Subject: Integrated servo drive for our format-change axes

Hello,

We build packaging machines. Each has several small axes that move guides and stops between formats, and our cabinets have no room left for drives. We want a servo motor with its position measurement and controller in one body, bolted to the axis. We need 8,000 a year, made under contract.

It runs from 36 V DC, 7 A continuous, fused at 10 A. It must give 0.45 N m at 4300 rpm, and 0.72 N m for 2.5 s to break a stuck guide loose. The shaft sees 107 N across it, 10 mm from the flange, or 104 N along it. It must know its position after a power cut, over at least 3,500 turns, with no battery to change.

It replaces motors on a NEMA 23 face: M5 screws on a 47.14 mm square, and a centring collar 50 mm +0/-0.05 and 1.6 mm high. Our hubs fit a plain 9 mm j6 shaft, 20 mm long, with an M3 thread in its end. Our harness has Profibus in and out on B-coded M12 plugs, a rectangular latched supply plug with earth, and a 7.2 mm cable with two 24 V stop signals. Either signal alone must remove torque. Signal cables of 3 to 7 mm may be added on site.

Limits: 220 mm behind the mounting face, 75 mm wide and 135 mm high with any latch raised, without plugs and cables; 2 kg. Ambient reaches 50 °C. The body needs IP54, the shaft end IP41.

This is a mid-priced product: cost matters, but so does a stopped line.

The maker should be an ordinary motor and drive firm, with machining, presses, winding and board assembly, and suppliers for castings, forgings, extrusions, sheet metal, mouldings, sintered parts, rubber, springs and plating.

Regards,
Machine purchasing

The designer's answer:

**Torque inside a 57 mm square**

The output is 0.45 N m at 450 rad/s, or 203 W. The supply gives 36 V × 7 A = 252 W, so about 50 W is left for all losses. Peak torque at full speed would need 324 W at the shaft, more than the supply gives continuously. It is asked for only to break a guide loose, so I take the 0.72 N m as a starting torque.

A 57 mm stepper fits the face, but its torque falls away long before 4300 rpm. A smaller motor with a 3:1 gear would turn at 12,900 rpm and add backlash. I choose a direct-driven magnet motor with six poles and nine slots, one coil on each tooth.

The stack is 41 mm long and 56.6 mm across, and the laminations are the outer wall. A 3 mm jacket round them would cut the stack to about 50.6 mm. Torque goes roughly with diameter squared, so that would lose a fifth. The corners are scalloped to take the M5 heads and a key from the side. The rotor is 28 mm over its sleeve in a 29 mm bore. Over 37 mm of magnet, rated torque asks for a shear of 0.45 / (2 × 22.8 cm³) = 9.9 kPa, modest for a motor without a fan.

Each coil has 16 turns of 1 mm wire, three coils in series a phase. That is about 5.5 m, or 0.17 ohm hot. I estimate 6 A at rated torque, so the copper loses 3 × 6² × 0.17 = 18 W. The estimate also gives 33 V needed at 4300 rpm. Both want a test.

The two rotor packs are the same stamping, the rear one turned over. This sets the magnet rows 10 degrees apart, half a cogging period.

**What the hub does to the shaft**

The bearing centres lie 6.5 and 70 mm behind the flange face. With 107 N acting 10 mm in front of it, the front bearing carries 107 × 80 / 63.5 = 135 N and the rear one 28 N. A 6000 in front is rated at about 4.6 kN, so fatigue is not the limit. A 608 does behind. Bending in the snap-ring groove, 9.2 mm across, is 107 × 12.15 / 76 = 17 MPa, or 51 MPa if tripled for the notch; C45 bears 200 MPa or more in rotating bending.

The front bearing is located, so the hub keeps its place; the rear one floats against a wave washer. A push into the drive passes through a snap ring to the inner ring, and from the outer ring to a steel plate with three M2.5 screws. At 0.3 N m each screw pulls about 600 N, so 104 N does not lift the plate.

The shaft hole is 12.4 mm. The snap ring must pass through it, and so must a sleeve that backs the inner ring while the rotor is pressed in. That alone would leave a 1.2 mm gap round the 10 mm seat. So a turned brass guard ring with a 10.5 mm bore is pressed into the hole once the snap ring sits. It lies just below the flange face, clear of the hub, and narrows the gap to 0.25 mm.

**Where the electronics go**

I compare a box on top of the motor with one behind it. On top, the boards would sit on the stator, which I allow to reach 110 °C. Behind the encoder the body is 197.3 mm long, which fits. Only a shallow box rises above the motor's square there, reaching 19.6 mm forward over the tube to make room for plugs and cables.

The encoder is bought: 46 mm across, 4096 turns counted by gears, no battery. It has its own bearings, so it must not be held rigidly at both shaft and body. A slotted 0.3 mm spring plate lets it follow run-out and stops it turning.

Round the encoder I need a straight passage. One cast tube 66 mm deep, cored from one end with 2 degrees of draft, would lose 2.3 mm a side, nearly all of the 2.6 mm beside the encoder; cored from both ends it would still lose 1.2 mm. Extruded 6063 needs no draft. A single tube would also need M3 screws about 80 mm long. I split it into tubes of 22.2 and 32.7 mm with a cast ring between. The ring is held by 40 mm screws to the rear shield, and takes 45 mm screws from the housing. One extruded section serves both tubes.

**Keeping water out and earth through**

Every body joint behind the motor has a flat gasket, 1 mm thick, squeezed to 0.8 mm on metal stops. The stops fix the squeeze however hard the screws are turned. They are bare, so they also carry earth from piece to piece. The four frame gaskets are fluororubber, because I allow 110 °C at the motor; nitrile does at the cover and lid.

The housing opens at the back and at the top. A bar across the back gives each of the two gaskets one milled face. Cable entries are rubber plates that slide into notches and are held down by the lid. Each has four stepped nipples, cut open on site; the one for the stop cable comes open. A clamp inside takes that cable's pull.

**Three boards, one heat path**

The power board stands on the rear cover. Behind its switches the board presses a silicone pad on a milled rib, so their heat goes to the outside wall. The control board stands on the housing's front wall, and the connection board lies under the lid. Motor current runs from the lid's socket straight to the power board and passes no other. One stop signal cuts the gate drivers' supply and the other blocks their signals, by separate leads.

The motor, sensor and encoder leads run along the top of the tubes and through one bushed window, large enough for their plugs. The loops let the cover stand 45 mm off, and the lid stand upright behind the box, while still connected.

**Making 8,000 a year**

Shields, ring, housing, cover and lid are die-cast A380, machined at their seats, stops, bearing bores and threads; the housing's stops stay as cast, and it is milled on its two gasket faces. Milling the housing from solid would turn most of the block to chips. Zinc casts well too, but my castings come to roughly 0.4 kg in aluminium; zinc would add nearly 0.6 kg and pass 2 kg. Laminations are stamped and baked to packs, the shaft is turned and ground, insulators are moulded, and liners and gaskets are die-cut. Bearings, encoder, magnets, connectors and screws are bought.

Assembly runs from the front. The bearing and its plate go into the front shield, then the rotor, snap ring and guard ring, the wound stator, the rear shield and four tie screws. The encoder follows, then tubes, ring and housing over the leads. The boards, cover, entries and lid come last. Lid and cover come off for service without touching the motor; reaching the encoder means removing the housing and tubes.

**Against the brief**

- Rated torque and speed, 0.45 N m at 4300 rpm, and 0.72 N m for 2.5 s: to be tested.
- 36 V, 7 A: to be tested. Shaft and copper take 221 W of the 252 W; iron, switching and the electronics must share the other 31 W. The planned 8.5 A peak is below the 10 A fuse.
- 107 N across the shaft: met, by the figures above. 104 N along it: the bearing plate holds it; the snap ring is to be tested.
- Position over 3,500 turns without a battery: met, 4096.
- Mounting face, collar and shaft: met as dimensioned; the holes lie on a 47.14 mm square, the collar is 49.95 to 50.00 mm and 1.6 mm high, the shaft 9 j6, 20 mm long, with M3 thread.
- Bus, supply and stop connections: met by two B-coded M12 connectors, a latched socket with earth and a 7.2 mm cable entry. Either stop signal removing torque: to be tested and assessed.
- Signal cables of 3 to 7 mm: to be tested on cut nipples.
- Length 220 mm: met, 197.3. Width 75 mm: met, 66.4 over the side entry. Height 135 mm: met, 122 with the latch raised and 111 with it folded.
- 2 kg: met by estimate at 1.7 kg; to be weighed.
- 50 °C ambient: to be tested. At 110 °C the motor's sides shed only about 18 W, as much as the copper loses, so the heat flow through the flange into the buyer's machine has to be worked out first. The stator is also the outer wall, and metal at 110 °C burns at a touch. A hot-surface sign is stuck on each side of the motor, and its manual, not yet written, must call for a guard wherever hands can reach it; the buyer must say whether one fits.
- IP54 on the body: to be tested. The shields meet the stator metal to metal, without gaskets. The rear cover has no screws in its top 27.7 mm, so the seal there relies on its stiffness. The stator joints need a bead of sealant, and the cover a sum of its bending or two more screws.
- IP41 at the shaft: to be tested with dripping water. The snap ring alone would narrow the gap to 0.8 mm, but at its opening a 1 mm wire would reach the bearing's inner ring. The brief promises no cover on the machine, so the drive itself closes this gap: the guard ring leaves (10.5 - 10) / 2 = 0.25 mm, or 0.5 mm with the shaft against one side, and the wire stays out.
- Cost: not costed; suppliers' prices for 8,000 a year are needed.
- A stopped line: no service life is shown; that of the bearing grease at 110 °C must be calculated.

Two more weak spots stay open. There is no braking chopper: the controller blocks the bridge at 50 V, and full-torque stops from above about 3300 rpm, or with a load, need an outside braking module. If the buyer has no room for one, the power board needs a chopper. And the tie screws' counterbores leave only 0.6 mm of wall to the winding room, which must be narrowed in front of the end turns.

design.py (build123d, millimetres) builds the pieces and their assembly, and ends with product, the parts list, where each made piece names the folder of its shop programs. Its other words: bodies: what moves as one, the first standing still; joins: how the copies of a body hold; joints: a tree, each at 0 in the pose drawn; holds_by: the pair that keeps a setting, or hand, or load; flexible: thin and springy; stops: copies that meet at the end of a range; cables: drawn only; order: each copy with the way it comes from, and how far; show: about six seconds of the product at work; stands: false if it is held, hung or bolted down; mounted: what a wall, door or bench holds; in_place: wound, tied or threaded where it sits; carries: the load of its use; yearly: how many are made in a year; spec: the ratings, loads, sizes and flows of such a product; drives: what moves each axis; tools: tool points with their payload; tolerances: datums, sizes and fits that matter, by piece. Part 1 of 3:

FILE: design.py
"""Integrated servo drive, 57 mm frame: motor, multiturn encoder and electronics in one body."""

import math
from functools import cache

from build123d import *


# Stations along the shaft, from the flange face
FRAME = 57.2
HALF = FRAME / 2
STATOR_AT, REAR_SHIELD_AT = 19, 60
SEAMS = (77, 100, 110, 143.5)  # rear shield, front tube, spacer ring, rear tube, housing
BOX_AT, COVER_SEAM, LENGTH = 124.3, 189.7, 197.3
LID_SEAM, HEIGHT = 86.6, 92.2
GASKET_T, GASKET_GAP = 1, 0.8  # rubber of 50 Shore A, squeezed by a fifth down to bare metal stops
WALL = 3
ROOM = HALF - WALL
STOCK = 0.4  # on cast faces that are machined
OUTER_DRAFT, INNER_DRAFT = 1, 2
ROOT_R = 0.8  # inside corners of the castings
CORED_D = 2.3  # leads for M3 threads
SPOT_D = 8  # the cutter that bares the stops
M25_CLEAR, M3_CLEAR = 2.9, 3.4

# Flange: NEMA 23 hole square, collar and shaft to IEC 60072-1
FLANGE_T, FLANGE_R = 5.8, 4
MOUNT_SQUARE, MOUNT_D = 47.14, 5.2
COLLAR_D, COLLAR_H, COLLAR_BAND = 49.98, 1.6, (-0.03, 0.02)
RECESS_D, RECESS_FLOOR = 37, 0.3  # the shaft's shoulder lies in the flange face, so a hub seats on it and clears this floor
MARK_D, MARK_R, MARK_ANGLE, MARK_DEPTH = 4, 22, 36, 0.3  # ejector marks in the collar
SHAFT_HOLE_D = 12.4  # passes the snap ring, and the sleeve that backs the inner ring
GUARD_BORE, GUARD_L = 10.5, 1  # the ring that keeps a 1 mm wire out of this hole; it ends short of the snap ring

# Motor
STACK_HALF, SCALLOP, SCALLOP_R, SHOULDER_R = 28.3, 18.8, 4.8, 3.7
TIE = (24.6, 15)
TIE_HEAD_D = 6  # leaves the head more play than its hole leaves the shank
TIE_SEAT, TIE_TAP = 4.6, 5.5
DOWEL_D, DOWEL_L, DOWEL_DEPTH = 2.5, 8, 4
DOWEL_SEAT_D, DOWEL_HOLE_D = DOWEL_D - 0.02, DOWEL_D + 0.05  # tight in the shields, free in the stack
SHEET = 0.5
STACK_L = REAR_SHIELD_AT - STATOR_AT
STATOR_SHEETS = round(STACK_L / SHEET)
SLOTS, BORE_D, TOOTH_W = 9, 29, 5
SLOT_MOUTH, SLOT_NECK, SLOT_TOP, SLOT_FLOOR, SLOT_R = 2.4, 15.4, 16.2, 23.8, 0.8
LINER_T, LINER_OUT, LINER_FROM = 0.25, 1, 16.5
INSULATOR_D, INSULATOR_T, INSULATOR_H, INSULATOR_WALL = 50.4, 1.5, 4.5, 1.1
WIRE_PITCH, LAYER_PITCH, COIL_FROM = 1.06, 0.92, 16.5  # 1 mm wire, each layer in the grooves of the one below
COIL_LAYERS = ((0, 6), (0.5, 6), (2, 4))  # first turn's place and turns: 16, which leave the needle a lane of 2.1 in each slot
COIL_END = INSULATOR_T + WIRE_PITCH + (len(COIL_LAYERS) - 1) * LAYER_PITCH
TERMINAL_RING, TERMINAL_AT, TERMINAL_T, TERMINAL_LEG = (30, 50.2), 5.8, 1.2, 1.2
TOWER_ANGLE, TOWER_R, TOWER, TOWER_TOP, TOWER_WINDOW = 56, 20, (8.4, 12.2, 2.3), 12.5, (9.2, 14, 2.5)  # the window passes the motor plug
FERRULE_D, FERRULE_BORE, FERRULE_L, FERRULE_PITCH = 2.8, 2.2, 5.5, 3.6
WINDING_ROOM_D = 51.4
POLES, ROTOR_AT, ROTOR_STACK = 6, 21, 18.5
ROTOR_SHEETS = round(2 * ROTOR_STACK / SHEET)
CORE_D, MAGNET_T, MAGNET_ARC, GLUE = 22.3, 2.5, 45, 0.05
SKEW = 360 / math.lcm(SLOTS, POLES) / 2  # between the two packs: half a period of the cogging, which falls to about 1% of the rated torque
KEY_W, KEY_FLOOR, KEY_PLAY = 2.5, 5, 0.05  # clocks the packs on the shaft
SLEEVE_D, SLEEVE_T, SLEEVE_L = 28, 0.25, 40
RING_T, RING_HUB_D, RING_L = 2, 16, 6

# Shaft and bearings: seats ground to k5, bores H7; both bearings have C3 play, and are shielded and greased for 150 C
SHAFT_D, SHAFT_OUT = 9, 20  # j6, without a key
FRONT_BEARING, FRONT_BEARING_AT = (10, 26, 8), 2.5  # 6000
REAR_BEARING, REAR_BEARING_AT = (8, 22, 7), 66.5  # 608
J6_BAND, K5_MIDDLE, K5_BAND = (-0.002, 0.007), 0.004, (-0.003, 0.003)  # ISO 286, over 6 to 10
FRONT_SEAT_D, REAR_SEAT_D = FRONT_BEARING[0] + K5_MIDDLE, REAR_BEARING[0] + K5_MIDDLE
SHAFT_FITS = {SHAFT_D: J6_BAND, FRONT_SEAT_D: K5_BAND, REAR_SEAT_D: K5_BAND}
CLIP_GROOVE_D, CLIP_GROOVE_W, CLIP_WIRE, CLIP_GAP, CLIP_AT = 9.2, 1, 0.8, 2, 2.15  # DIN 7993 A10, which passes through the shaft's hole
RELIEF_D, RELIEF_AT = 20, 2  # clears the inner ring
WAVE_H, SHIM = 1.2, (16, 21.9, 0.3)  # the washer is 2.06 high when free; the shim is picked to suit the stack
ROTOR_SEAT_D, SHAFT_COLLAR_D, REAR_SHOULDER_D = 12, 14, 10.8
SPIGOT_D, SPIGOT_AT, SHAFT_END = 6, 78, 88
CENTRE_TAP = 9  # DIN 332 DS M3
PLATE_D, PLATE_BORE, PLATE_T = 38, 21, 2.5
PLATE_AT = FRONT_BEARING_AT + FRONT_BEARING[2]
HUB_END = PLATE_AT - 0.15  # short of the bearing, so that the plate clamps the outer ring (screws at 0.3 N m)
PLATE_SCREW_R, PLATE_SEAT, PLATE_HEAD_D = 15.5, 1.9, 5
PLATE_DOWEL_D, PLATE_DOWEL_AT = DOWEL_D + 0.1, 4.9

# Rear shield, tubes and encoder
CORNER_CUT, FLARE_CUT, FLARE_L = 3, 10.5, 6.4
BAND_W, BAND_STEP = 2.5, 0.2
REAR_SHIELD_L = SEAMS[0] - GASKET_GAP / 2 - REAR_SHIELD_AT
WEB_AT, WEB_T, REAR_HUB_D, REAR_HUB_AT = 8, WALL, 28, 6
RING_SCREW, RING_THREAD_AT, RING_SCREW_TAP, RING_SEAT = 23, 12.2, 7, 6.2  # on the diagonals: spacer ring to rear shield
HOUSING_SCREW, RIB_HALF, STOP_PAD_D = 19.2, 3.4, 5.4  # on the diagonals: housing to spacer ring
LIP_W, LIP_T, LIP_H, LIP_PLAY = 10, 1.5, 2.6, 0.25
ARM_AT, ARM_T, ARM_R, ARM_ANGLE, ARM_TAP = 80, 0.3, 26, -30, 6.5
ARM_BORE, ARM_EAR_R, ARM_SCREW_R = 16, 2.7, 17.5
ARM_SIDE, ARM_LEAF_W, ARM_SLOT_W, ARM_SPAN, ARM_CORNER = 20, 0.7, 1.2, 12, 14
ENCODER_D, ENCODER_L, ENCODER_HUB_D, ENCODER_SEAT = 46, 40, 12, 37

# Electronics housing; heights from the shaft's axis
HOUSING_AT = SEAMS[3] + GASKET_GAP / 2
HOUSING_L = COVER_SEAM - GASKET_GAP / 2 - HOUSING_AT
OVERHANG = HOUSING_AT - BOX_AT
BOX_UNDER, BOX_TOP = 29, LID_SEAM - GASKET_GAP / 2 - HALF
BOX_R, FOOT_R, SIDE_DRAFT, CORE_DRAFT = 4.5, 2.5, 0.6, 1.5
DECK_TOP, DECK_T, DECK_END, DECK_OPEN = 31.7, 2.7, 165, 15.3  # behind the front wall the deck goes on as two ledges
BRIDGE_FOOT = 49.4  # a bar across the open back, so that each of the two gaskets lies on one milled face
CLAMP_AT, FRAME_BOND, FRAME_BOND_Z, POST_R, POST_TAP = (135, -20.6), (135, 19.8), 66, 3, 5.5  # posts for the cable clamp and the earth lead
COVER_SCREWS = [(side * 25.2, y) for y in (-25.2, 29.9) for side in (1, -1)]
LID_SCREW_X, LID_SCREW_Y = (127.9, 186.2), 24.6
SCREW_RIB, LID_RIB, SCREW_TAP = 3, 3.4, 7
WINDOW_Y, WINDOW, WINDOW_DRAFT = 17.5, (26, 10.6, 3), 3  # every plug passes through its bush
BUSH_WALL, BUSH_FLANGE, BUSH_FLANGE_T, BUSH_SQUEEZE, BUSH_BARB, BUSH_BARB_L = 0.8, 0.6, 1, 0.2, 0.45, 0.7
NOTCH_W, NOTCH_FLOOR, NOTCH_R = 39.6, 34.6, 3

# Rear cover and lid
COVER_AT = COVER_SEAM + GASKET_GAP / 2
DOME_R, DOME_Y = 280, 9.4
SKIN = 2.5
HEAD_POCKET_R, COVER_SEAT, LID_SEAT = 3.2, 2.2, 3.6
STOP_HALF, STOP_INSET = 1.4, 0.3  # the stops beside their screws
LID_AT = LID_SEAM + GASKET_GAP / 2
LID_H = HEIGHT - LID_AT
PEG_D, PEG_L, PEGS = 3, 2.8, ((133, 23.3), (181.1, 23.8))
BUS_X, BUS_Y, BUS_HOLE_D, BUS_FLAT = 173.5, 12, 16.2, 7.3  # M12 connectors with an M16 x 1.5 panel thread, whose flat faces forward
BUS_SEAT_D = 20.5  # bare under each flange: the lid joins the two screens and earths them
SOCKET_X, SOCKET_Y, SOCKET_SCREW = 146.5, 7.5, 12.5
SOCKET_BODY, SOCKET_H, SOCKET_FLANGE_T = (17.5, 15), 12, 2.8
SOCKET_TAIL = (12, 10, 7)
LATCH_H, LATCH_PIN_D, LATCH_W, LATCH_T = 7.4, 4, 19.6, 0.8
EARTH, EARTH_SEAT_D, EARTH_SPOT = (135.7, -19.5), 8, 0.2  # for the installer's M4 earth screw
BOND = (157.8, SOCKET_Y)  # under the lid, for the socket's earth pole
LID_BOSS_D, LID_BOSS_L, LID_TAP = 6.6, 7, 6  # all blind, so that no thread passes a seal

# Cable entries and label
ENTRY_W, ENTRY_H, ENTRY_T, ENTRY_R, ENTRY_FOOT = 47.2, 30.2, 2, 5, 58.2
NIPPLES = ((-13, 10.4), (-4.8, 18.5), (4.8, 10.4), (13, 18.5))
NIPPLE_D, NIPPLE_TIP_D, NIPPLE_L, NIPPLE_STEPS, NIPPLE_WALL = 10.5, 4.9, 7.5, 5, 1.3
ENTRY_Y, ENTRY_Z, STOP_CABLE_D = -NIPPLES[-1][0], ENTRY_FOOT + NIPPLES[-1][1], 7.2  # the open nipple
CLAMP_W, CLAMP_T, CLAMP_GRIP = 6, 0.6, 0.2
CLAMP_Z = ENTRY_Z - STOP_CABLE_D / 2 + CLAMP_GRIP - CLAMP_T
SIDE_ENTRY_X = 156.8
LABEL, LABEL_X, LABEL_Z = (50.8, 25.4, 0.1), 157.8, 72.4
SIGN = (25, 21.6, 0.1)  # hot surface, ISO 7010 W017, on both sides of the motor

# Boards, each in its own plane: outline (x0, y0, x1, y1) and screws
BOARD_T, BOARD_HOLE_D, BOARD_BOSS_R, BOARD_TAP = 1.6, 2.7, 2.8, 5
POWER_AT, POWER_OUTLINE = 187.4, (-20.5, -24, 20.5, 46)
POWER_SCREWS = [(side * x, y) for x, y in ((6.6, -20.6), (17, 42.5)) for side in (1, -1)]
FET_ROW, PAD, PAD_GAP = 3.5, (34, 6, 1), 0.8  # a soft gap filler of 30 Shore 00 behind the switches
CONTROL_AT, CONTROL_OUTLINE = 151.7, (-20.5, -23, 20.5, 18.5)
CONTROL_SCREWS = [(side * 17, y) for y in (-11, 11) for side in (1, -1)]
PORTS_X, PORTS_Z, PORTS_OUTLINE = 156.5, 62.9, (-17.5, -22.5, 18, 22.5)  # below the cables of the lower nipples
PORTS_SCREWS = [(x, side * 18.5) for x in (-10.7, 4.5) for side in (1, -1)]

# Wire-to-board connectors: pitch, width beyond the poles, depth, socket height, floor, mated height, wall
FAMILIES = {"VH": (3.96, 2, 9.7, 10.9, 3.2, 16.5, 0.9), "GH": (1.25, 3.25, 4.25, 4.2, 1, 7.3, 0.6), "Micro-Fit": (3, 3.65, 5.3, 9.9, 3.6, 17.6, 0.6)}
# Sockets on the boards: family, poles, middle, turn, angled (the mouth looks along y before the turn)
POWER_SOCKETS = {"supply": ("VH", 2, (0, 38), 0, True), "motor": ("VH", 3, (-10.4, 21), 0, False),
                 "control": ("GH", 15, (8.3, 20.5), 0, False), "feed": ("GH", 5, (-10.2, 35), 0, True)}
CONTROL_SOCKETS = {"ports": ("GH", 15, (0, 15), 0, False), "power": ("GH", 15, (0, 8), 0, False), "encoder": ("GH", 8, (-11, 1), 0, False), "sensor": ("GH", 2, (7, 1), 0, False)}
PORTS_SOCKETS = {"feed": ("GH", 5, (12, 4.2), 0, False), "control": ("GH", 15, (6, 11), 0, False), "stop": ("Micro-Fit", 2, (-3.5, -16.5), 90, False),
                 "bus in": ("GH", 4, (12.8, -12.1), 0, False), "bus out": ("GH", 4, (12.8, -18.9), 0, False)}


def turned(point, degrees):
    """A point, or a corner with its radius, turned about the origin."""
    c, s = math.cos(math.radians(degrees)), math.sin(math.radians(degrees))
    return (point[0] * c - point[1] * s, point[0] * s + point[1] * c, *point[2:])


def around(points, count=4):
    return [turned(p, k * 360 / count) for k in range(count) for p in points]


def across_x(points):
    """An outline's upper half, completed by its mirror image below."""
    return [*points, *((p[0], -p[1], *p[2:]) for p in reversed(points))]


def across_y(points):
    """An outline's right half, completed by its mirror image on the left."""
    return [*points, *((-p[0], *p[1:]) for p in reversed(points))]


def oblong(x0, y0, x1, y1, radius=0):
    return [(x0, y0, radius), (x1, y0, radius), (x1, y1, radius), (x0, y1, radius)]


def outline(corners, plane=Plane.XY):
    """A face from corners (x, y) or (x, y, radius)."""
    arcs = []
    for before, corner, after in zip(corners[-1:] + corners[:-1], corners, corners[1:] + corners[:1]):
        at, radius = Vector(*corner[:2]), corner[2] if len(corner) > 2 else 0
        back, on = (Vector(*before[:2]) - at).normalized(), (Vector(*after[:2]) - at).normalized()
        half = math.radians(back.get_angle(on)) / 2
        run = radius / math.tan(half)
        arcs.append((at + back * run, at + (back + on).normalized() * (radius / math.sin(half) - radius), at + on * run) if radius else (at, at, at))
    edges = []
    for arc, following in zip(arcs, arcs[1:] + arcs[:1]):
        if arc[0] != arc[2]:
            edges.append(Edge.make_three_point_arc(*arc))
        if (following[0] - arc[2]).length > 1e-6:
            edges.append(Edge.make_line(arc[2], following[0]))
    face = Face(Wire(edges))
    return plane.from_local_coords(face if face.normal_at().Z > 0 else -face)


def level(z):
    return Plane.XY.offset(z)


def disc(d, z, at=(0, 0)):
    return Face(Wire.make_circle(d / 2, Plane((*at, z))))


def rise(height, degrees):
    return height * math.tan(math.radians(degrees))


def drafted(face, amount, taper, radius=0):
    """A face extruded so that it narrows by the draft angle, with its far edges rounded."""
    plane = Plane(face.center(), z_dir=face.normal_at())
    solid = Solid.extrude_taper(plane.to_local_coords(face), (0, 0, abs(amount)), taper)
    if solid.center().Z * amount < 0:
        solid = solid.mirror(Plane.XY)
    if radius:
        solid = solid.fillet(radius, solid.faces().sort_by(lambda f: f.center().Z * amount)[-1].edges())
    return plane.from_local_coords(solid)


def round_floor(part, z):
    """Rounds the edges of the level face at z: the foot of its walls and bosses."""
    fillet(part.faces().filter_by(Plane.XY).filter_by_position(Axis.Z, z - 0.01, z + 0.01).edges(), ROOT_R)


def cut_square(half, cut, radius=0):
    return around([(half, half - cut, radius), (half - cut, half, radius)])


def drill(places, d, z0, z1):
    """Takes round holes from z0 to z1 out of the part being built."""
    extrude([disc(d, z0, at) for at in places], amount=z1 - z0, mode=Mode.SUBTRACT)


def tap(places, d, z0, z1, plane=Plane.XY):
    """Takes blind threads, mouth at z0, with their deeper core holes out of the part being built."""
    core, way = d - PITCH[d], math.copysign(1, z1 - z0)
    floor = z0 + way * core_depth(d, abs(z1 - z0))
    section = [(0, z0), (d / 2, z0), (d / 2, z1), (core / 2, z1), (core / 2, floor), (0, floor + way * rise(core / 2, 20))]
    for at in places:
        add(Solid.revolve(outline(section, Plane.XZ), 360, Axis.Z).moved(plane.location * Pos(*at)), mode=Mode.SUBTRACT)


def core_depth(d, thread):
    return round(thread + 2 * PITCH[d], 1)


PITCH = {2.5: 0.45, 3: 0.5, 4: 0.7}
MOUNT_HOLES = around([(MOUNT_SQUARE / 2, MOUNT_SQUARE / 2)])
TIE_HOLES = around([TIE])
DOWELS = [(TIE[0], -TIE[1]), (-24.9, 13)]  # unlike, so that the stack fits one way only
PLATE_SCREWS = around([(PLATE_SCREW_R, 0)], 3)
PLATE_DOWELS = [turned((PLATE_SCREW_R, 0), a) for a in (60, -60)]
MARKS = around([turned((MARK_R, 0), MARK_ANGLE)])
RING_SCREWS = around([(RING_SCREW, RING_SCREW)])
HOUSING_SCREWS = around([(HOUSING_SCREW, HOUSING_SCREW)])
ARM_EARS = around([turned((ARM_R, 0), ARM_ANGLE)], 2)
ARM_SCREWS = around([turned((0, ARM_SCREW_R), ARM_ANGLE)], 2)
STACK_OUTLINE = around([(STACK_HALF, SCALLOP, SHOULDER_R), (SCALLOP, SCALLOP, SCALLOP_R), (SCALLOP, STACK_HALF, SHOULDER_R)])
TUBE_OUTLINE = cut_square(HALF, CORNER_CUT, 0.8)
RIB_TIP, RIB_FOOT = HOUSING_SCREW * math.sqrt(2) - RIB_HALF, ROOM - RIB_HALF * math.sqrt(2)
TUBE_ROOM = around([(ROOM, RIB_FOOT, 1.2), turned((RIB_TIP, -RIB_HALF, 3.2), 45), turned((RIB_TIP, RIB_HALF, 3.2), 45), (RIB_FOOT, ROOM, 1.2)])


def slot_side(x, inset=0):
    """Half the width of a stator slot at x from the axis: the teeth have parallel flanks."""
    return rise(x, 180 / SLOTS) - (TOOTH_W / 2 + inset) / math.cos(math.pi / SLOTS)


SLOT = across_x([(SLOT_FLOOR, slot_side(SLOT_FLOOR), SLOT_R), (SLOT_TOP, slot_side(SLOT_TOP), 0.4), (SLOT_NECK, SLOT_MOUTH / 2, 0.3), (BORE_D / 2 - 1, SLOT_MOUTH / 2)])
SLOT_ANGLES = [(k + 0.5) * 360 / SLOTS for k in range(SLOTS)]


def add_lips(z, way, screws, stock=0):
    """Four lips that centre a tube on a casting's face at z, and four pads that limit the gasket's squeeze."""
    for k in range(4):
        lip = [turned(p, 90 * k) for p in oblong(ROOM - LIP_PLAY - LIP_T, -LIP_W / 2, ROOM - LIP_PLAY, LIP_W / 2, 0.6)]
        add(drafted(outline(lip, level(z)), way * LIP_H, 5))
    extrude([disc(STOP_PAD_D, z, at) for at in screws], amount=way * (GASKET_GAP + stock))


def bare_stops(places, z, way):
    """Takes the stock off the stops on the face at z. They stay free of paint and carry the earth from piece to piece."""
    drill(places, SPOT_D, z + way * GASKET_GAP, z + way * (GASKET_GAP + STOCK))


def window(z, out=0):
    """The outline of the housing's window for the leads, grown by out."""
    w, h, radius = WINDOW
    return outline(oblong(-w / 2 - out, -h / 2 - out, w / 2 + out, h / 2 + out, radius + out), level(z))


def tower(sizes, z):
    """An outline about the middle of the terminal ring's tower."""
    deep, wide, radius = sizes
    return outline([turned(p, TOWER_ANGLE) for p in oblong(TOWER_R - deep / 2, -wide / 2, TOWER_R + deep / 2, wide / 2, radius)], level(z))


def lip_room(corner):
    """A casting's room with a pad under each lip and a screw boss in each corner."""
    pad, edge = ROOM - LIP_PLAY - LIP_T - 0.1, LIP_W / 2 + 0.6
    return around([(ROOM, -edge - 2, 1.2), (pad, -edge, 1.2), (pad, edge, 1.2), (ROOM, edge + 2, 1.2), *corner])


# ---------------------------------------------------------------- motor

@cache
def front_shield_casting():
    half = STACK_HALF + 0.15
    shoulder = [(half, 14.6, 0.8), (half - 0.8, 17.7, 1.2), (half - 3.2, SCALLOP, 1.2)]
    body = around([*shoulder, (SCALLOP, SCALLOP, SCALLOP_R), *((y, x, r) for x, y, r in reversed(shoulder))])
    floor, hub_top, bore = FRONT_BEARING_AT, HUB_END + STOCK, FRONT_BEARING[1] - 2 * STOCK
    with BuildSketch(level(floor)) as hub:
        Circle(16.5)
        with Locations(*PLATE_SCREWS, *PLATE_DOWELS):
            Circle(3.5)
        fillet(hub.vertices(), 1.5)
    with BuildPart() as casting:
        add(drafted(outline(oblong(-HALF, -HALF, HALF, HALF, FLANGE_R), level(FLANGE_T)), -FLANGE_T - STOCK, OUTER_DRAFT))
        add(drafted(outline(body, level(FLANGE_T)), STATOR_AT + STOCK - FLANGE_T, OUTER_DRAFT))
        add(drafted(disc(COLLAR_D + 2 * STOCK, -STOCK), -COLLAR_H, 3))
        add(drafted(disc(WINDING_ROOM_D, STATOR_AT + STOCK), floor - STATOR_AT - STOCK, INNER_DRAFT), mode=Mode.SUBTRACT)
        add(drafted(hub.sketch.face(), hub_top - floor, INNER_DRAFT))
        round_floor(casting, floor)
        add(drafted(disc(bore, hub_top), floor + STOCK - hub_top, INNER_DRAFT), mode=Mode.SUBTRACT)
        add(drafted(disc(RELIEF_D, floor + STOCK), RELIEF_AT - floor - STOCK, 5), mode=Mode.SUBTRACT)
        add(drafted(disc(SHAFT_HOLE_D - STOCK, RELIEF_AT), RECESS_FLOOR - RELIEF_AT, 3), mode=Mode.SUBTRACT)
        add(drafted(disc(RECESS_D + 0.2, -COLLAR_H - STOCK), RECESS_FLOOR + COLLAR_H + STOCK, 5), mode=Mode.SUBTRACT)
        for at in MARKS:
            add(drafted(disc(MARK_D, -COLLAR_H - STOCK, at), STOCK + MARK_DEPTH, 5), mode=Mode.SUBTRACT)
        for at in TIE_HOLES:
            add(drafted(disc(TIE_HEAD_D - 2 * STOCK, -COLLAR_H - STOCK, at), TIE_SEAT + COLLAR_H, 3), mode=Mode.SUBTRACT)
    return casting.part


def make_front_shield():
    with BuildPart() as shield:
        add(front_shield_casting())
        split(bisect_by=level(STATOR_AT), keep=Keep.BOTTOM)
        split(bisect_by=level(-COLLAR_H), keep=Keep.TOP)
        with BuildSketch():
            Rectangle(2 * FRAME, 2 * FRAME)
            Circle(COLLAR_D / 2, mode=Mode.SUBTRACT)
        extrude(amount=-COLLAR_H, mode=Mode.SUBTRACT)
        chamfer(shield.faces().sort_by(Axis.Z)[0].outer_wire().edges(), 0.3)
        drill([(0, 0)], PLATE_D + 2, HUB_END, HUB_END + 1)
        drill([(0, 0)], FRONT_BEARING[1], FRONT_BEARING_AT, HUB_END)
        add(drafted(disc(FRONT_BEARING[1] + 0.6, HUB_END), -0.3, 45), mode=Mode.SUBTRACT)
        drill([(0, 0)], SHAFT_HOLE_D, RECESS_FLOOR, RELIEF_AT)
        drill(PLATE_DOWELS, DOWEL_SEAT_D, PLATE_DOWEL_AT - 1, HUB_END)
        drill(MOUNT_HOLES, MOUNT_D, 0, FLANGE_T)
        drill(TIE_HOLES, M3_CLEAR, 0, STATOR_AT)
        drill(TIE_HOLES, TIE_HEAD_D, 0, TIE_SEAT)
        drill(PLATE_SCREWS, M25_CLEAR, RECESS_FLOOR, HUB_END)
        drill(PLATE_SCREWS, PLATE_HEAD_D, RECESS_FLOOR, PLATE_SEAT)
        drill(DOWELS, DOWEL_SEAT_D, STATOR_AT - DOWEL_DEPTH - 1, STATOR_AT)
    return shield.part


WASHER_SEAT = REAR_BEARING_AT + REAR_BEARING[2] + WAVE_H + SHIM[2] - REAR_SHIELD_AT
ARM_BOSS = ARM_AT - REAR_SHIELD_AT
BAND_AT = REAR_SHIELD_L - BAND_W


def web_window():
    return drafted(tower(TOWER_WINDOW, WEB_AT + WEB_T + 1), -WEB_T - 2, INNER_DRAFT)


@cache
def rear_shield_casting():
    def section(z):
        half = HALF - BAND_STEP - rise(BAND_AT - z, OUTER_DRAFT)
        return outline(cut_square(half, CORNER_CUT + (FLARE_CUT - CORNER_CUT) * max(1 - z / FLARE_L, 0)), level(z))

    pocket_floor, top, boss = WEB_AT + WEB_T, REAR_SHIELD_L + GASKET_GAP + STOCK, RING_SCREW - SCREW_RIB
    room = lip_room([(ROOM, boss, 1.2), (boss, boss, SCREW_RIB - 0.2), (boss, ROOM, 1.2)])
    with BuildPart() as casting:
        loft([section(-STOCK), section(FLARE_L), section(BAND_AT)], ruled=True)
        add(drafted(outline(TUBE_OUTLINE, level(BAND_AT)), BAND_W, OUTER_DRAFT))
        add(drafted(disc(WINDING_ROOM_D, -STOCK), WEB_AT + STOCK, INNER_DRAFT, ROOT_R), mode=Mode.SUBTRACT)
        add(drafted(outline(room, level(REAR_SHIELD_L)), pocket_floor - REAR_SHIELD_L, INNER_DRAFT), mode=Mode.SUBTRACT)
        add(drafted(disc(REAR_HUB_D, WEB_AT), REAR_HUB_AT - WEB_AT, 10))
        add(drafted(disc(REAR_HUB_D, pocket_floor), REAR_SHIELD_L - pocket_floor, INNER_DRAFT))
        round_floor(casting, pocket_floor)
        add(drafted(disc(REAR_BEARING[1] - 2 * STOCK, REAR_HUB_AT), WASHER_SEAT - STOCK - REAR_HUB_AT, INNER_DRAFT), mode=Mode.SUBTRACT)
        add(drafted(disc(ENCODER_HUB_D + 2, WASHER_SEAT - STOCK), 3, 3), mode=Mode.SUBTRACT)
        add(web_window(), mode=Mode.SUBTRACT)
        add_lips(REAR_SHIELD_L, 1, RING_SCREWS, STOCK)
        for x, y in ARM_EARS:
            inner, outer = sorted((x - math.copysign(3.2, x), math.copysign(HALF - 0.6, x)))
            add(drafted(outline(oblong(inner, y - 3.3, outer, y + 3.3, 2), level(pocket_floor)), REAR_SHIELD_L - pocket_floor, INNER_DRAFT))
            add(drafted(disc(2 * ARM_EAR_R, REAR_SHIELD_L, (x, y)), ARM_BOSS + STOCK - REAR_SHIELD_L, INNER_DRAFT))
        for at in RING_SCREWS:
            add(drafted(disc(M3_CLEAR + 0.4, top, at), RING_THREAD_AT - top, INNER_DRAFT), mode=Mode.SUBTRACT)
            add(drafted(disc(CORED_D, RING_THREAD_AT, at), -RING_SCREW_TAP, INNER_DRAFT), mode=Mode.SUBTRACT)
        for at in TIE_HOLES:
            add(drafted(disc(CORED_D, -STOCK, at), DOWEL_DEPTH + 1, INNER_DRAFT), mode=Mode.SUBTRACT)
    return casting.part


def make_rear_shield():
    with BuildPart() as shield:
        add(rear_shield_casting())
        split(bisect_by=Plane.XY, keep=Keep.TOP)
        split(bisect_by=level(ARM_BOSS), keep=Keep.BOTTOM)
        drill([(0, 0)], REAR_BEARING[1], REAR_HUB_AT, WASHER_SEAT)
        add(drafted(disc(REAR_BEARING[1] + 0.6, REAR_HUB_AT), 0.3, 45), mode=Mode.SUBTRACT)
        drill(DOWELS, DOWEL_SEAT_D, 0, DOWEL_DEPTH + 1)
        bare_stops(RING_SCREWS, REAR_SHIELD_L, 1)
        tap(TIE_HOLES, 3, 0, TIE_TAP)
        tap(RING_SCREWS, 3, RING_THREAD_AT, RING_THREAD_AT - RING_SCREW_TAP)
        tap(ARM_EARS, 2.5, ARM_BOSS, ARM_BOSS - ARM_TAP)
    return shield.part


def make_stator_lamination():
    with BuildPart() as sheet:
        with BuildSketch():
            add(outline(STACK_OUTLINE))
            Circle(BORE_D / 2, mode=Mode.SUBTRACT)
            add([outline([turned(p, a) for p in SLOT]) for a in SLOT_ANGLES], mode=Mode.SUBTRACT)
            with Locations(*TIE_HOLES):
                Circle(M3_CLEAR / 2, mode=Mode.SUBTRACT)
            with Locations(*DOWELS):
                Circle(DOWEL_HOLE_D / 2, mode=Mode.SUBTRACT)
        extrude(amount=SHEET)
    return sheet.part


LINER_L = STACK_L + 2 * LINER_OUT


def make_slot_liner():
    # Cut and folded from class F polyester laminate (fleece, film, fleece: DMD-F)
    floor = SLOT_FLOOR - LINER_T
    tip = (LINER_FROM, slot_side(LINER_FROM))
    step = turned((0, -LINER_T), 180 / SLOTS)
    outside = [tip, (SLOT_FLOOR, slot_side(SLOT_FLOOR), SLOT_R)]
    inside = [(tip[0] + step[0], tip[1] + step[1]), (floor, slot_side(floor, LINER_T), SLOT_R - LINER_T)]
    with BuildPart() as liner:
        extrude(outline(across_x(outside) + across_x(inside)[::-1]), amount=LINER_L)
    return liner.part


def make_end_insulator():
    with BuildPart() as insulator:
        with BuildSketch():
            Circle(INSULATOR_D / 2)
            Circle(BORE_D / 2 + 0.2, mode=Mode.SUBTRACT)
            add([outline([turned(p, a) for p in SLOT]) for a in SLOT_ANGLES], mode=Mode.SUBTRACT)
        extrude(amount=INSULATOR_T)
        for k in range(SLOTS):  # a cheek at each end of every coil
            for cheek in (oblong(SLOT_NECK - 0.3, -2.4, SLOT_NECK - 0.3 + INSULATOR_WALL, 2.4, 0.3), oblong(SLOT_FLOOR - 0.3, -2.4, SLOT_FLOOR - 0.3 + INSULATOR_WALL, 2.4, 0.3)):
                add(drafted(outline([turned(p, k * 360 / SLOTS) for p in cheek], level(INSULATOR_T)), INSULATOR_H - INSULATOR_T, 1.5))
    return insulator.part


def make_coil():
    # The room that the turns fill
    w, h = TOOTH_W / 2 + LINER_T, STACK_L / 2 + INSULATOR_T

    def round_tooth(build, x):
        return outline(oblong(-w - build, -h - build, w + build, h + build, build), Plane.YZ.offset(x))

    with BuildPart() as coil:
        for k, (first, turns) in enumerate(COIL_LAYERS):
            with BuildPart() as layer:
                extrude(round_tooth(WIRE_PITCH + k * LAYER_PITCH, COIL_FROM + first * WIRE_PITCH), amount=turns * WIRE_PITCH)
                chamfer(layer.faces().filter_by(Axis.X).edges(), 0.3)
                extrude(round_tooth(k * LAYER_PITCH, 0), amount=HALF, mode=Mode.SUBTRACT)
    return coil.part


POCKETS = [turned((TOWER_R + row * FERRULE_PITCH / 2, k * FERRULE_PITCH), TOWER_ANGLE) for row, k in ((1, -1), (1, 0), (1, 1), (-1, -0.5), (-1, 0.5))]
PHASE_POCKETS, STAR_POCKET, SENSOR_POCKET = POCKETS[:3], *POCKETS[3:]


def make_terminal_ring():
    """Covers the rear end turns and stands between the insulator's cheeks; its tower holds the winding's joints and lines the rear shield's window."""
    inner, outer = (d / 2 for d in TERMINAL_RING)
    lean = rise(TERMINAL_AT - INSULATOR_T, 1)
    legs = [(outer - TERMINAL_LEG, TERMINAL_AT), (outer - TERMINAL_LEG + lean, INSULATOR_T), (outer - lean, INSULATOR_T), (outer, TERMINAL_AT)]
    with BuildPart() as ring:
        revolve(outline(legs, Plane.XZ), Axis.Z)
        for k in range(SLOTS):
            gap = [turned(p, k * 360 / SLOTS) for p in oblong(inner + 5, -2.7, outer + 2, 2.7)]
            add(drafted(outline(gap, level(INSULATOR_T)), TERMINAL_AT - INSULATOR_T, 1), mode=Mode.SUBTRACT)
        revolve(outline(oblong(inner, TERMINAL_AT, outer, TERMINAL_AT + TERMINAL_T), Plane.XZ), Axis.Z)
        add(drafted(tower(TOWER, TERMINAL_AT + TERMINAL_T), TOWER_TOP - TERMINAL_AT - TERMINAL_T, 1))
        drill(POCKETS, FERRULE_BORE, TERMINAL_AT, TOWER_TOP)
        drill(POCKETS, FERRULE_D + 0.15, TOWER_TOP - FERRULE_L, TOWER_TOP)
    return ring.part


def make_ferrule():
    with BuildPart() as ferrule:
        revolve(outline(oblong(FERRULE_BORE / 2, 0, FERRULE_D / 2, FERRULE_L), Plane.XZ), Axis.Z)
    return ferrule.part


def make_winding_sensor():
    with BuildPart() as bead:
        Box(4, 2.5, 1.2, align=(Align.CENTER, Align.CENTER, Align.MIN))
        fillet(bead.edges().filter_by(Axis.Z), 1)
    return bead.part


RING_AT = ROTOR_AT - RING_L
ROTOR_END = ROTOR_AT + 2 * ROTOR_STACK
# The shaft's steps: diameter, from, to
SHAFT_STEPS = [(SHAFT_D, -SHAFT_OUT, 0), (FRONT_SEAT_D, 0, PLATE_AT), (SHAFT_COLLAR_D, PLATE_AT, RING_AT), (ROTOR_SEAT_D, RING_AT, ROTOR_END + RING_L),
               (REAR_SHOULDER_D, ROTOR_END + RING_L, REAR_BEARING_AT), (REAR_SEAT_D, REAR_BEARING_AT, SPIGOT_AT), (SPIGOT_D - 0.01, SPIGOT_AT, SHAFT_END)]
SHAFT_CHAMFER, SHOULDER_CHAMFER, CENTRE_D, REAR_CENTRE_D = 0.4, 0.12, 5.3, 3.8
KEY_FROM, KEY_TO = ROTOR_AT - KEY_W / 2, REAR_BEARING_AT + KEY_W / 2


def shaft_profile():
    """Radius and station from end to end; each step has a lead-in on the side away from the collar."""
    points = []
    for d, start, end in SHAFT_STEPS:
        r, c = d / 2, SHAFT_CHAMFER
        points += [(r - (c if start else SHOULDER_CHAMFER), start), (r, start + c)] if start <= PLATE_AT else [(r, start)]
        points += [(r, end - c), (r - c, end)] if start >= PLATE_AT else [(r, end)]
    return points


def make_shaft():
    with BuildPart() as shaft:
        revolve(outline([(0, -SHAFT_OUT), *shaft_profile(), (0, SHAFT_END)], Plane.XZ), Axis.Z)
        with Locations((0, 0, CLIP_AT)):
            Torus((CLIP_GROOVE_D + CLIP_GROOVE_W) / 2, CLIP_GROOVE_W / 2, mode=Mode.SUBTRACT)
        with BuildSketch(Plane.YZ.offset(KEY_FLOOR)):
            SlotCenterPoint((0, (KEY_FROM + KEY_TO) / 2), (0, KEY_TO), KEY_W)
        extrude(amount=KEY_W, mode=Mode.SUBTRACT)
        tap([(0, 0)], 3, -SHAFT_OUT, CENTRE_TAP - SHAFT_OUT)
        tap([(0, 0)], 3, SHAFT_END, SHAFT_END - CENTRE_TAP)
        add(drafted(disc(CENTRE_D, -SHAFT_OUT), 2.2, 30), mode=Mode.SUBTRACT)
        add(drafted(disc(REAR_CENTRE_D, SHAFT_END), -1, 30), mode=Mode.SUBTRACT)
    return shaft.part


ROTOR_HOLE_D = ROTOR_SEAT_D - 0.04  # laminations and balance rings are pressed over a straight knurl on the seat
KEY_RIB = oblong(CORE_D / 2 - 1, -1.35, CORE_D / 2 + 0.7, 1.35, 0.3)  # between the magnets


def make_rotor_lamination():
    """Its ribs stand half the skew off its key; the rear pack is turned over."""
    with BuildSketch() as bore:
        Circle(ROTOR_HOLE_D / 2)
        add(outline(oblong(KEY_FLOOR + 0.1, (KEY_PLAY - KEY_W) / 2, CORE_D / 2, (KEY_W - KEY_PLAY) / 2, 0.25)), mode=Mode.SUBTRACT)
    with BuildPart() as sheet:
        with BuildSketch():
            Circle(CORE_D / 2)
            add([outline([turned(p, (k + 0.5) * 360 / POLES + SKEW / 2) for p in KEY_RIB]) for k in range(POLES)])
            add(bore.sketch, mode=Mode.SUBTRACT)
        extrude(amount=SHEET)
    return sheet.part


def make_magnet():
    with BuildPart() as magnet:
        section = Plane.XZ.rotated((0, 0, -MAGNET_ARC / 2))
        revolve(outline(oblong(CORE_D / 2 + GLUE, 0, CORE_D / 2 + GLUE + MAGNET_T, ROTOR_STACK), section), Axis.Z, MAGNET_ARC)
    return magnet.part


RING_D, RING_BORE = SLEEVE_D - 1, ROTOR_SEAT_D - 0.03
RING_PROFILE = [(RING_D / 2, 0), (RING_D / 2, RING_T - 0.3), (RING_D / 2 - 0.3, RING_T), (RING_HUB_D / 2, RING_T), (RING_HUB_D / 2, RING_L - 0.3), (RING_HUB_D / 2 - 0.3, RING_L)]


def make_balance_ring():
    with BuildPart() as ring:
        revolve(outline([(RING_BORE / 2, 0), *RING_PROFILE, (RING_BORE / 2, RING_L)], Plane.XZ), Axis.Z)
    return ring.part


def make_magnet_sleeve():
    with BuildPart() as sleeve:
        extrude(disc(SLEEVE_D, 0), amount=SLEEVE_L)
        drill([(0, 0)], SLEEVE_D - 2 * SLEEVE_T, 0, SLEEVE_L)
    return sleeve.part


def make_guard_ring():
    r = (SHAFT_HOLE_D + 0.03) / 2
    with BuildPart() as ring:
        revolve(outline([(GUARD_BORE / 2, 0), (r, 0), (r, GUARD_L - 0.2), (r - 0.2, GUARD_L), (GUARD_BORE / 2, GUARD_L)], Plane.XZ), Axis.Z)
    return ring.part


def make_bearing_plate():
    with BuildPart() as plate:
        extrude(disc(PLATE_D, 0), amount=PLATE_T)
        drill([(0, 0)], PLATE_BORE, 0, PLATE_T)
        drill(PLATE_SCREWS, 2.5, 0, PLATE_T)
        drill(PLATE_DOWELS, PLATE_DOWEL_D, 0, PLATE_T)
    return plate.part


def make_bearing_ring(sizes, outer):
    bore, outside, width = sizes
    race = (bore + 0.32 * (outside - bore)) / 2
    with BuildPart() as ring:
        with BuildSketch(Plane.XZ):
            add(outline(oblong(race + 0.3, 0, outside / 2, width, 0.3) if outer else oblong(bore / 2, 0, race, width, 0.3)))
            with Locations((race + 0.6, width / 2)):
                Circle(1 if outer else 1.03, mode=Mode.ADD if outer else Mode.SUBTRACT)
        revolve(axis=Axis.Z)
    return ring.part


def make_circlip():
    r = (CLIP_GROOVE_D + CLIP_WIRE) / 2
    with BuildPart() as clip:
        with BuildSketch(Plane.XZ):
            with Locations((r, 0)):
                Circle(CLIP_WIRE / 2)
        revolve(axis=Axis.Z, revolution_arc=360 - round(math.degrees(CLIP_GAP / r)))
    return clip.part


def make_wave_washer():
    thickness, turns = 0.3, [math.radians(10 * k) for k in range(36)]
    wave = (WAVE_H - thickness) / 2
    rims = [Edge.make_spline([(d / 2 * math.cos(a), d / 2 * math.sin(a), wave + wave * math.cos(3 * a)) for a in turns], periodic=True) for d in (17.8, 21.6)]
    with BuildPart() as washer:
        extrude(Face.make_surface_from_curves(*rims), amount=thickness, dir=(0, 0, 1))
    return washer.part


def make_shim():
    with BuildPart() as shim:
        revolve(outline(oblong(SHIM[0] / 2, 0, SHIM[1] / 2, SHIM[2]), Plane.XZ), Axis.Z)
    return shim.part


# ---------------------------------------------------------------- encoder and its tubes

def make_torque_arm():
    """A stiff frame on two pairs of leaves, one pair to the ears and one to the encoder: it follows run-out both ways, but no turning."""
    u, v, slot = ARM_SIDE + ARM_LEAF_W / 2, ARM_SCREW_R + ARM_LEAF_W / 2, ARM_SLOT_W
    pads = around([(0, ARM_SCREW_R)], 2)
    with BuildSketch() as flat:
        add(outline(across_y(across_x([(ARM_CORNER, v, 2), (u, ARM_CORNER, 2)]))))
        with Locations(*pads):
            Circle(ARM_EAR_R + slot, mode=Mode.SUBTRACT)
        with Locations(*around([(0, v - ARM_LEAF_W / 2)], 2)):
            Rectangle(2 * ARM_SPAN, ARM_LEAF_W)
        with Locations(*around([(0, v - ARM_LEAF_W - slot / 2)], 2)):
            SlotOverall(2 * ARM_SPAN, slot, mode=Mode.SUBTRACT)
        with Locations(*pads):
            Circle(ARM_EAR_R)
        SlotCenterToCenter(2 * ARM_R, 2 * ARM_EAR_R)
        with Locations(*around([(u - ARM_LEAF_W - slot / 2, 0)], 2)):
            SlotOverall(2 * ARM_SPAN, slot, rotation=90, mode=Mode.SUBTRACT)
        fillet([p for p in flat.vertices() if 1 < min(abs(p.X), abs(p.Y)) < ARM_EAR_R + slot and abs(p.X) < ARM_R - 1], 0.4)
    with BuildPart() as arm:
        with BuildSketch():
            add(flat.sketch, rotation=ARM_ANGLE)
            Circle(ARM_BORE / 2, mode=Mode.SUBTRACT)
            with Locations(*ARM_EARS, *ARM_SCREWS):
                Circle(BOARD_HOLE_D / 2, mode=Mode.SUBTRACT)
        extrude(amount=ARM_T)
    return arm.part


ENCODER_AT = ARM_AT + ARM_T
ENCODER_SOCKET = (-11, 13)


def make_encoder_body():
    r, bore = ENCODER_D / 2, ENCODER_HUB_D / 2 + 0.05
    section = [(bore, 1), (r, 1, 0.5), (r, 9), (r - 0.8, 9), (r - 0.8, 11), (r - 0.3, 11), (r - 0.3, ENCODER_L, 2), (bore, ENCODER_L)]
    with BuildPart() as body:
        revolve(outline(section, Plane.XZ), Axis.Z)
        for at in ARM_SCREWS:
            extrude(disc(5, 0, at), amount=1)
        drill(ARM_SCREWS, 2.5, 0, 5.5)
    return body.part


def make_encoder_shaft():
    r, start = ENCODER_HUB_D / 2, SPIGOT_AT + 0.5 - ENCODER_AT
    section = [(SPIGOT_D / 2 + 0.3, start), (r, start), (r, ENCODER_L), (3.2, ENCODER_L), (3.2, ENCODER_SEAT), (M3_CLEAR / 2, ENCODER_SEAT),
               (M3_CLEAR / 2, SHAFT_END - ENCODER_AT), (SPIGOT_D / 2, SHAFT_END - ENCODER_AT), (SPIGOT_D / 2, start + 0.3)]
    with BuildPart() as hub:
        revolve(outline(section, Plane.XZ), Axis.Z)
    return hub.part


FRONT_TUBE_L, SPACER_L, REAR_TUBE_L = (b - a - GASKET_GAP for a, b in zip(SEAMS, SEAMS[1:]))
TUBE_HOLE_D = 3.5


def tube(length):
    with BuildPart() as cut:
        with BuildSketch():
            add(outline(TUBE_OUTLINE))
            add(outline(TUBE_ROOM), mode=Mode.SUBTRACT)
            with Locations(*RING_SCREWS, *HOUSING_SCREWS):
                Circle(TUBE_HOLE_D / 2, mode=Mode.SUBTRACT)
        extrude(amount=length)
    return cut.part


def make_front_tube():
    return tube(FRONT_TUBE_L)


def make_rear_tube():
    return tube(REAR_TUBE_L)


@cache
def spacer_ring_casting():
    with BuildPart() as ring:
        add(drafted(outline(cut_square(HALF, CORNER_CUT, 2.5), level(SPACER_L)), -SPACER_L, OUTER_DRAFT))
        for z, way, screws in ((0, -1, RING_SCREWS), (SPACER_L, 1, HOUSING_SCREWS)):
            add(drafted(outline(lip_room(TUBE_ROOM[:4]), level(z)), -way * SPACER_L / 2, INNER_DRAFT), mode=Mode.SUBTRACT)
            add_lips(z, way, screws, STOCK)
        for at in RING_SCREWS:
            add(drafted(disc(TIE_HEAD_D + 0.3, SPACER_L + GASKET_GAP + STOCK, at), RING_SEAT - SPACER_L - GASKET_GAP, INNER_DRAFT), mode=Mode.SUBTRACT)
            add(drafted(disc(TUBE_HOLE_D + 0.4, -GASKET_GAP - STOCK, at), RING_SEAT + GASKET_GAP + 2 * STOCK, INNER_DRAFT), mode=Mode.SUBTRACT)
    return ring.part


def make_spacer_ring():
    with BuildPart() as ring:
        add(spacer_ring_casting())
        bare_stops(RING_SCREWS, 0, -1)
        bare_stops(HOUSING_SCREWS, SPACER_L, 1)
        drill(RING_SCREWS, TIE_HEAD_D, RING_SEAT, RING_SEAT + STOCK)
        drill(HOUSING_SCREWS, 3, 0, SPACER_L + GASKET_GAP)
    return ring.part


GASKET_ROOM = RING_SCREW + STOP_PAD_D / 2 + 0.1
FRAME_GASKET = (cut_square(HALF - 0.1, CORNER_CUT, 0.8), around([(GASKET_ROOM, GASKET_ROOM, 2)]))


def make_frame_gasket():
    with BuildPart() as gasket:
        extrude(outline(FRAME_GASKET[0]), amount=GASKET_T)
        extrude(outline(FRAME_GASKET[1]), amount=GASKET_T, mode=Mode.SUBTRACT)
    return gasket.part


# ---------------------------------------------------------------- electronics housing

def side_at(x):
    """Half the housing's width at a station: its sides have draft."""
    return HALF - rise(HOUSING_AT + HOUSING_L - x, SIDE_DRAFT)


def plan(y):
    """A level plane of the housing, y above the axis, drawn on as seen from above with the product's x and y."""
    return Plane((0, y, -HOUSING_AT), x_dir=(0, 0, 1), z_dir=(0, 1, 0))


HOUSING_END = HOUSING_AT + HOUSING_L
RIB_X, BOSS_Y = COVER_SCREWS[0][0] - SCREW_RIB, LID_SCREW_Y - LID_RIB
FRONT_BOSS_X, REAR_BOSS_X, BRIDGE_AT = LID_SCREW_X[0] + LID_RIB, LID_SCREW_X[1] - LID_RIB, HOUSING_END - WALL
LID_SCREWS = [(x, side * LID_SCREW_Y) for x in LID_SCREW_X for side in (1, -1)]
PORTS_BOSSES = [(PORTS_X + x, y) for x, y in PORTS_SCREWS]
LOWER_ROOM = [(RIB_X, -ROOM, 1.3), (RIB_X, -RIB_X, 2), (ROOM, -RIB_X, 1.3), (ROOM, COVER_SCREWS[2][1] - SCREW_RIB, 1.3), (RIB_X, COVER_SCREWS[2][1] - SCREW_RIB, 1.4)]

UPPER_ROOM = [(BRIDGE_AT, BOSS_Y, 1.6), (REAR_BOSS_X, BOSS_Y, 1.5), (REAR_BOSS_X, side_at(REAR_BOSS_X) - WALL, 1.6), (FRONT_BOSS_X, side_at(FRONT_BOSS_X) - WALL, 1.6), (FRONT_BOSS_X, BOSS_Y, 1.5), (BOX_AT + WALL, BOSS_Y, 1.6)]


@cache
def housing_core():
    """What the die's core forms from behind: the lower room, the way up between the ledges, the opening under the bar and the window."""
    rear = HOUSING_L + STOCK
    with BuildPart() as core:
        for top, end in ((DECK_TOP - DECK_T + 0.6, HOUSING_AT + WALL), (DECK_TOP + 2, DECK_END), (BRIDGE_FOOT, REAR_BOSS_X - 1)):
            add(drafted(outline(across_y([*LOWER_ROOM, (RIB_X, top)]), level(rear)), end - HOUSING_AT - rear, CORE_DRAFT))
        add(drafted(outline(oblong(-DECK_OPEN, WINDOW_Y, DECK_OPEN, DECK_TOP + 2.5), level(rear)), WALL + 1.5 - rear, CORE_DRAFT))
        with Locations((0, WINDOW_Y)):
            add(drafted(window(WALL), -WALL, WINDOW_DRAFT))
    return core.part


@cache
def housing_slide():
    """What the die's slide forms from above: the connector box and the notches for the cable entries."""
    top = BOX_TOP + STOCK
    lean = rise(top - NOTCH_FLOOR, CORE_DRAFT)
    notch = across_y([(NOTCH_W / 2 - lean, NOTCH_FLOOR, NOTCH_R), (NOTCH_W / 2, top)])
    with BuildPart() as slide:
        add(drafted(outline(across_x(UPPER_ROOM), plan(top)), DECK_TOP - top, CORE_DRAFT, ROOT_R))
        extrude(outline(notch, level(-OVERHANG - 2)), amount=WALL + 4)
        extrude(outline(notch, Plane((HALF + 2, 0, SIDE_ENTRY_X - HOUSING_AT), x_dir=(0, 0, 1), z_dir=(-1, 0, 0))), amount=WALL + 4)
    return slide.part


@cache
def housing_casting():
    top, rear = BOX_TOP + STOCK, HOUSING_L + STOCK
    with BuildPart() as casting:
        add(drafted(outline(across_y([(HALF, -HALF, FOOT_R), (HALF, top + 2)]), level(rear)), -rear - OVERHANG, SIDE_DRAFT))
        fillet(casting.faces().sort_by(Axis.Z)[0].edges().filter_by(Axis.Y), BOX_R)
        under = [(-FRAME, 0), (BOX_UNDER, 0), (BOX_UNDER + rise(OVERHANG + 1, OUTER_DRAFT), -OVERHANG - 1), (-FRAME, -OVERHANG - 1)]
        extrude(outline(under, Plane.YZ), amount=FRAME, both=True, mode=Mode.SUBTRACT)
        split(bisect_by=plan(top), keep=Keep.BOTTOM)
        add(housing_core(), mode=Mode.SUBTRACT)
        add(housing_slide(), mode=Mode.SUBTRACT)
        add_lips(0, -1, HOUSING_SCREWS)
        for at in CONTROL_SCREWS:
            add(drafted(disc(2 * BOARD_BOSS_R + 0.4, WALL, at), CONTROL_AT - HOUSING_AT - WALL, INNER_DRAFT))
        for at in PORTS_BOSSES:
            add(drafted(plan(DECK_TOP).from_local_coords(disc(2 * BOARD_BOSS_R + 0.2, 0, at)), PORTS_Z - HALF - DECK_TOP, INNER_DRAFT))
        for (x, y), z, out in ((CLAMP_AT, CLAMP_Z, -ROOM - 0.5), (FRAME_BOND, FRAME_BOND_Z, FRAME_BOND[1] + POST_R)):
            y0, y1 = sorted((y - math.copysign(POST_R + 0.3, y), out))
            add(drafted(outline(oblong(FRONT_BOSS_X - 1.8, y0, x + POST_R + 0.3, y1, 1.5), plan(DECK_TOP)), z - HALF - DECK_TOP, INNER_DRAFT))
    return casting.part


PORTS_TAP, LEDGE_TAP = 4.2, 5.5  # blind in the front wall, right through the ledges


def make_electronics_housing():
    with BuildPart() as housing:
        add(housing_casting())
        split(bisect_by=level(HOUSING_L), keep=Keep.BOTTOM)
        split(bisect_by=plan(BOX_TOP), keep=Keep.BOTTOM)
        drill(HOUSING_SCREWS, M3_CLEAR, -GASKET_GAP, WALL)
        drill(CONTROL_SCREWS, 2.5, 0, CONTROL_AT - HOUSING_AT)
        tap(COVER_SCREWS, 3, HOUSING_L, HOUSING_L - SCREW_TAP)
        tap(LID_SCREWS, 3, 0, -SCREW_TAP, plan(BOX_TOP))
        tap(PORTS_BOSSES[:2], 2.5, 0, -PORTS_TAP, plan(PORTS_Z - HALF))
        extrude([plan(PORTS_Z - HALF).from_local_coords(disc(2.5, 0, at)) for at in PORTS_BOSSES[2:]], amount=-LEDGE_TAP, mode=Mode.SUBTRACT)
        tap([CLAMP_AT], 3, 0, -POST_TAP, plan(CLAMP_Z - HALF))
        tap([FRAME_BOND], 3, 0, -POST_TAP, plan(FRAME_BOND_Z - HALF))
    return housing.part


COVER_H = LENGTH - COVER_AT
COVER_OUTLINE = across_y([(HALF, -HALF, FOOT_R), (HALF, BOX_TOP)])
POWER_FACE = POWER_AT - COVER_AT
COVER_STOPS = [(x + math.copysign(1, x), y - (y < 0)) for x, y in COVER_SCREWS]


def dome(inset=0):
    """The cylinder that the back follows, in the rear cover's frame."""
    return Solid.make_cylinder(DOME_R - inset, 2 * FRAME, Plane((-FRAME, DOME_Y, COVER_H - DOME_R), x_dir=(0, 0, -1), z_dir=(1, 0, 0)))


def cover_notches(r, z=0):
    """A face round each of the rear cover's screws, running out over the edge."""
    (x, low), high = COVER_SCREWS[0], COVER_SCREWS[2][1]
    return [outline([(side * px, py, pr) for px, py, pr in oblong(x - r, y0, FRAME, y1, r - 0.1)], level(z))
            for side in (1, -1) for y0, y1 in ((-FRAME, low + r), (high - r, high + r))]


def add_stops(notches, edge):
    """Pads that stand in a gasket's notches: the screws clamp through them, and the gasket passes on the inside."""
    within = Face(outline(edge).outer_wire().offset_2d(-STOP_INSET))
    extrude([(notch & within).face() for notch in notches], amount=GASKET_GAP + STOCK, dir=(0, 0, -1))


@cache
def rear_cover_casting():
    (x, low), high = COVER_SCREWS[0], COVER_SCREWS[2][1]
    pad = HEAD_POCKET_R + 1.9
    pocket = across_y([(x - pad, -ROOM, 1.3), (x - pad, low + pad, 3), (ROOM, low + pad, 1.3), (ROOM, high - pad, 1.3), (x - pad, high - pad, 3),
                       (x - pad, high + pad, 3), (ROOM, high + pad, 1.3), (ROOM, BOX_TOP - WALL, 1.3)])
    with BuildPart() as room:
        add(drafted(outline(pocket), COVER_H, 3))
        add(dome(SKIN), mode=Mode.INTERSECT)
        fillet(room.faces().filter_by(GeomType.CYLINDER).edges(), ROOT_R)
    with BuildPart() as casting:
        add(drafted(outline(COVER_OUTLINE), COVER_H + 1, 1.5))
        add(dome(), mode=Mode.INTERSECT)
        add(room.part, mode=Mode.SUBTRACT)
        for notch in cover_notches(HEAD_POCKET_R, COVER_H):
            add(drafted(notch, COVER_SEAT - COVER_H, INNER_DRAFT), mode=Mode.SUBTRACT)
        add_stops(cover_notches(STOP_HALF), COVER_OUTLINE)
        for side in (1, -1):
            # lips that centre the cover in the housing
            lip = [(side * px, py, pr) for px, py, pr in oblong(ROOM - LIP_PLAY - LIP_T - 0.1, low + SCREW_RIB + 1.2, ROOM - LIP_PLAY - 0.1, high - SCREW_RIB - 1.2, 0.6)]
            add(drafted(outline(lip), -LIP_H, 5))
            foot = [(side * px, py, pr) for px, py, pr in oblong(ROOM - LIP_PLAY - LIP_T - 0.4, low + SCREW_RIB + 0.9, ROOM + 1, high - SCREW_RIB - 0.9, 0.6)]
            add(drafted(outline(foot, level(COVER_H - SKIN + 0.2)), SKIN - COVER_H - 0.2, INNER_DRAFT))
        for at in POWER_SCREWS:
            add(drafted(disc(2 * BOARD_BOSS_R + 0.4, COVER_H - SKIN - 1, at), POWER_FACE - STOCK - COVER_H + SKIN + 1, INNER_DRAFT))
        rib = oblong(-PAD[0] / 2 - 0.3, FET_ROW - PAD[1] / 2, PAD[0] / 2 + 0.3, FET_ROW + PAD[1] / 2, 1.5)
        add(drafted(outline(rib, level(COVER_H - SKIN)), POWER_FACE + PAD_GAP - STOCK - COVER_H + SKIN, INNER_DRAFT))
    return casting.part


def make_rear_cover():
    with BuildPart() as cover:
        add(rear_cover_casting())
        split(bisect_by=level(POWER_FACE), keep=Keep.TOP)
        extrude(outline(oblong(-PAD[0] / 2 - 2, FET_ROW - PAD[1], PAD[0] / 2 + 2, FET_ROW + PAD[1]), level(POWER_FACE)), amount=PAD_GAP, mode=Mode.SUBTRACT)
        bare_stops(COVER_STOPS, 0, -1)
        drill(COVER_SCREWS, M3_CLEAR, -GASKET_GAP, COVER_SEAT)
        tap(POWER_SCREWS, 2.5, POWER_FACE, POWER_FACE + BOARD_TAP)
    return cover.part


def make_cover_gasket():
    inside = across_y([*LOWER_ROOM, (RIB_X, BOX_TOP - 2 * WALL, 1.3)])
    with BuildPart() as gasket:
        extrude(outline(COVER_OUTLINE), amount=GASKET_T)
        extrude([outline(inside), *cover_notches(STOP_HALF + 0.2)], amount=GASKET_T, mode=Mode.SUBTRACT)
    return gasket.part


def from_box(points):
    """Stations as the lid has them: its origin lies on the box's front edge."""
    return [(p[0] - BOX_AT, *p[1:]) for p in points]


LID_END = LENGTH - (LID_AT - HALF - DOME_Y) ** 2 / (2 * DOME_R)
LID_OUTLINE = from_box(across_x([(LID_END, HALF, 1), (BOX_AT, side_at(BOX_AT), BOX_R)]))
BUS_HOLES = from_box([(BUS_X, BUS_Y), (BUS_X, -BUS_Y)])
SOCKET_SCREWS = from_box([(SOCKET_X, SOCKET_Y + side * SOCKET_SCREW) for side in (1, -1)])
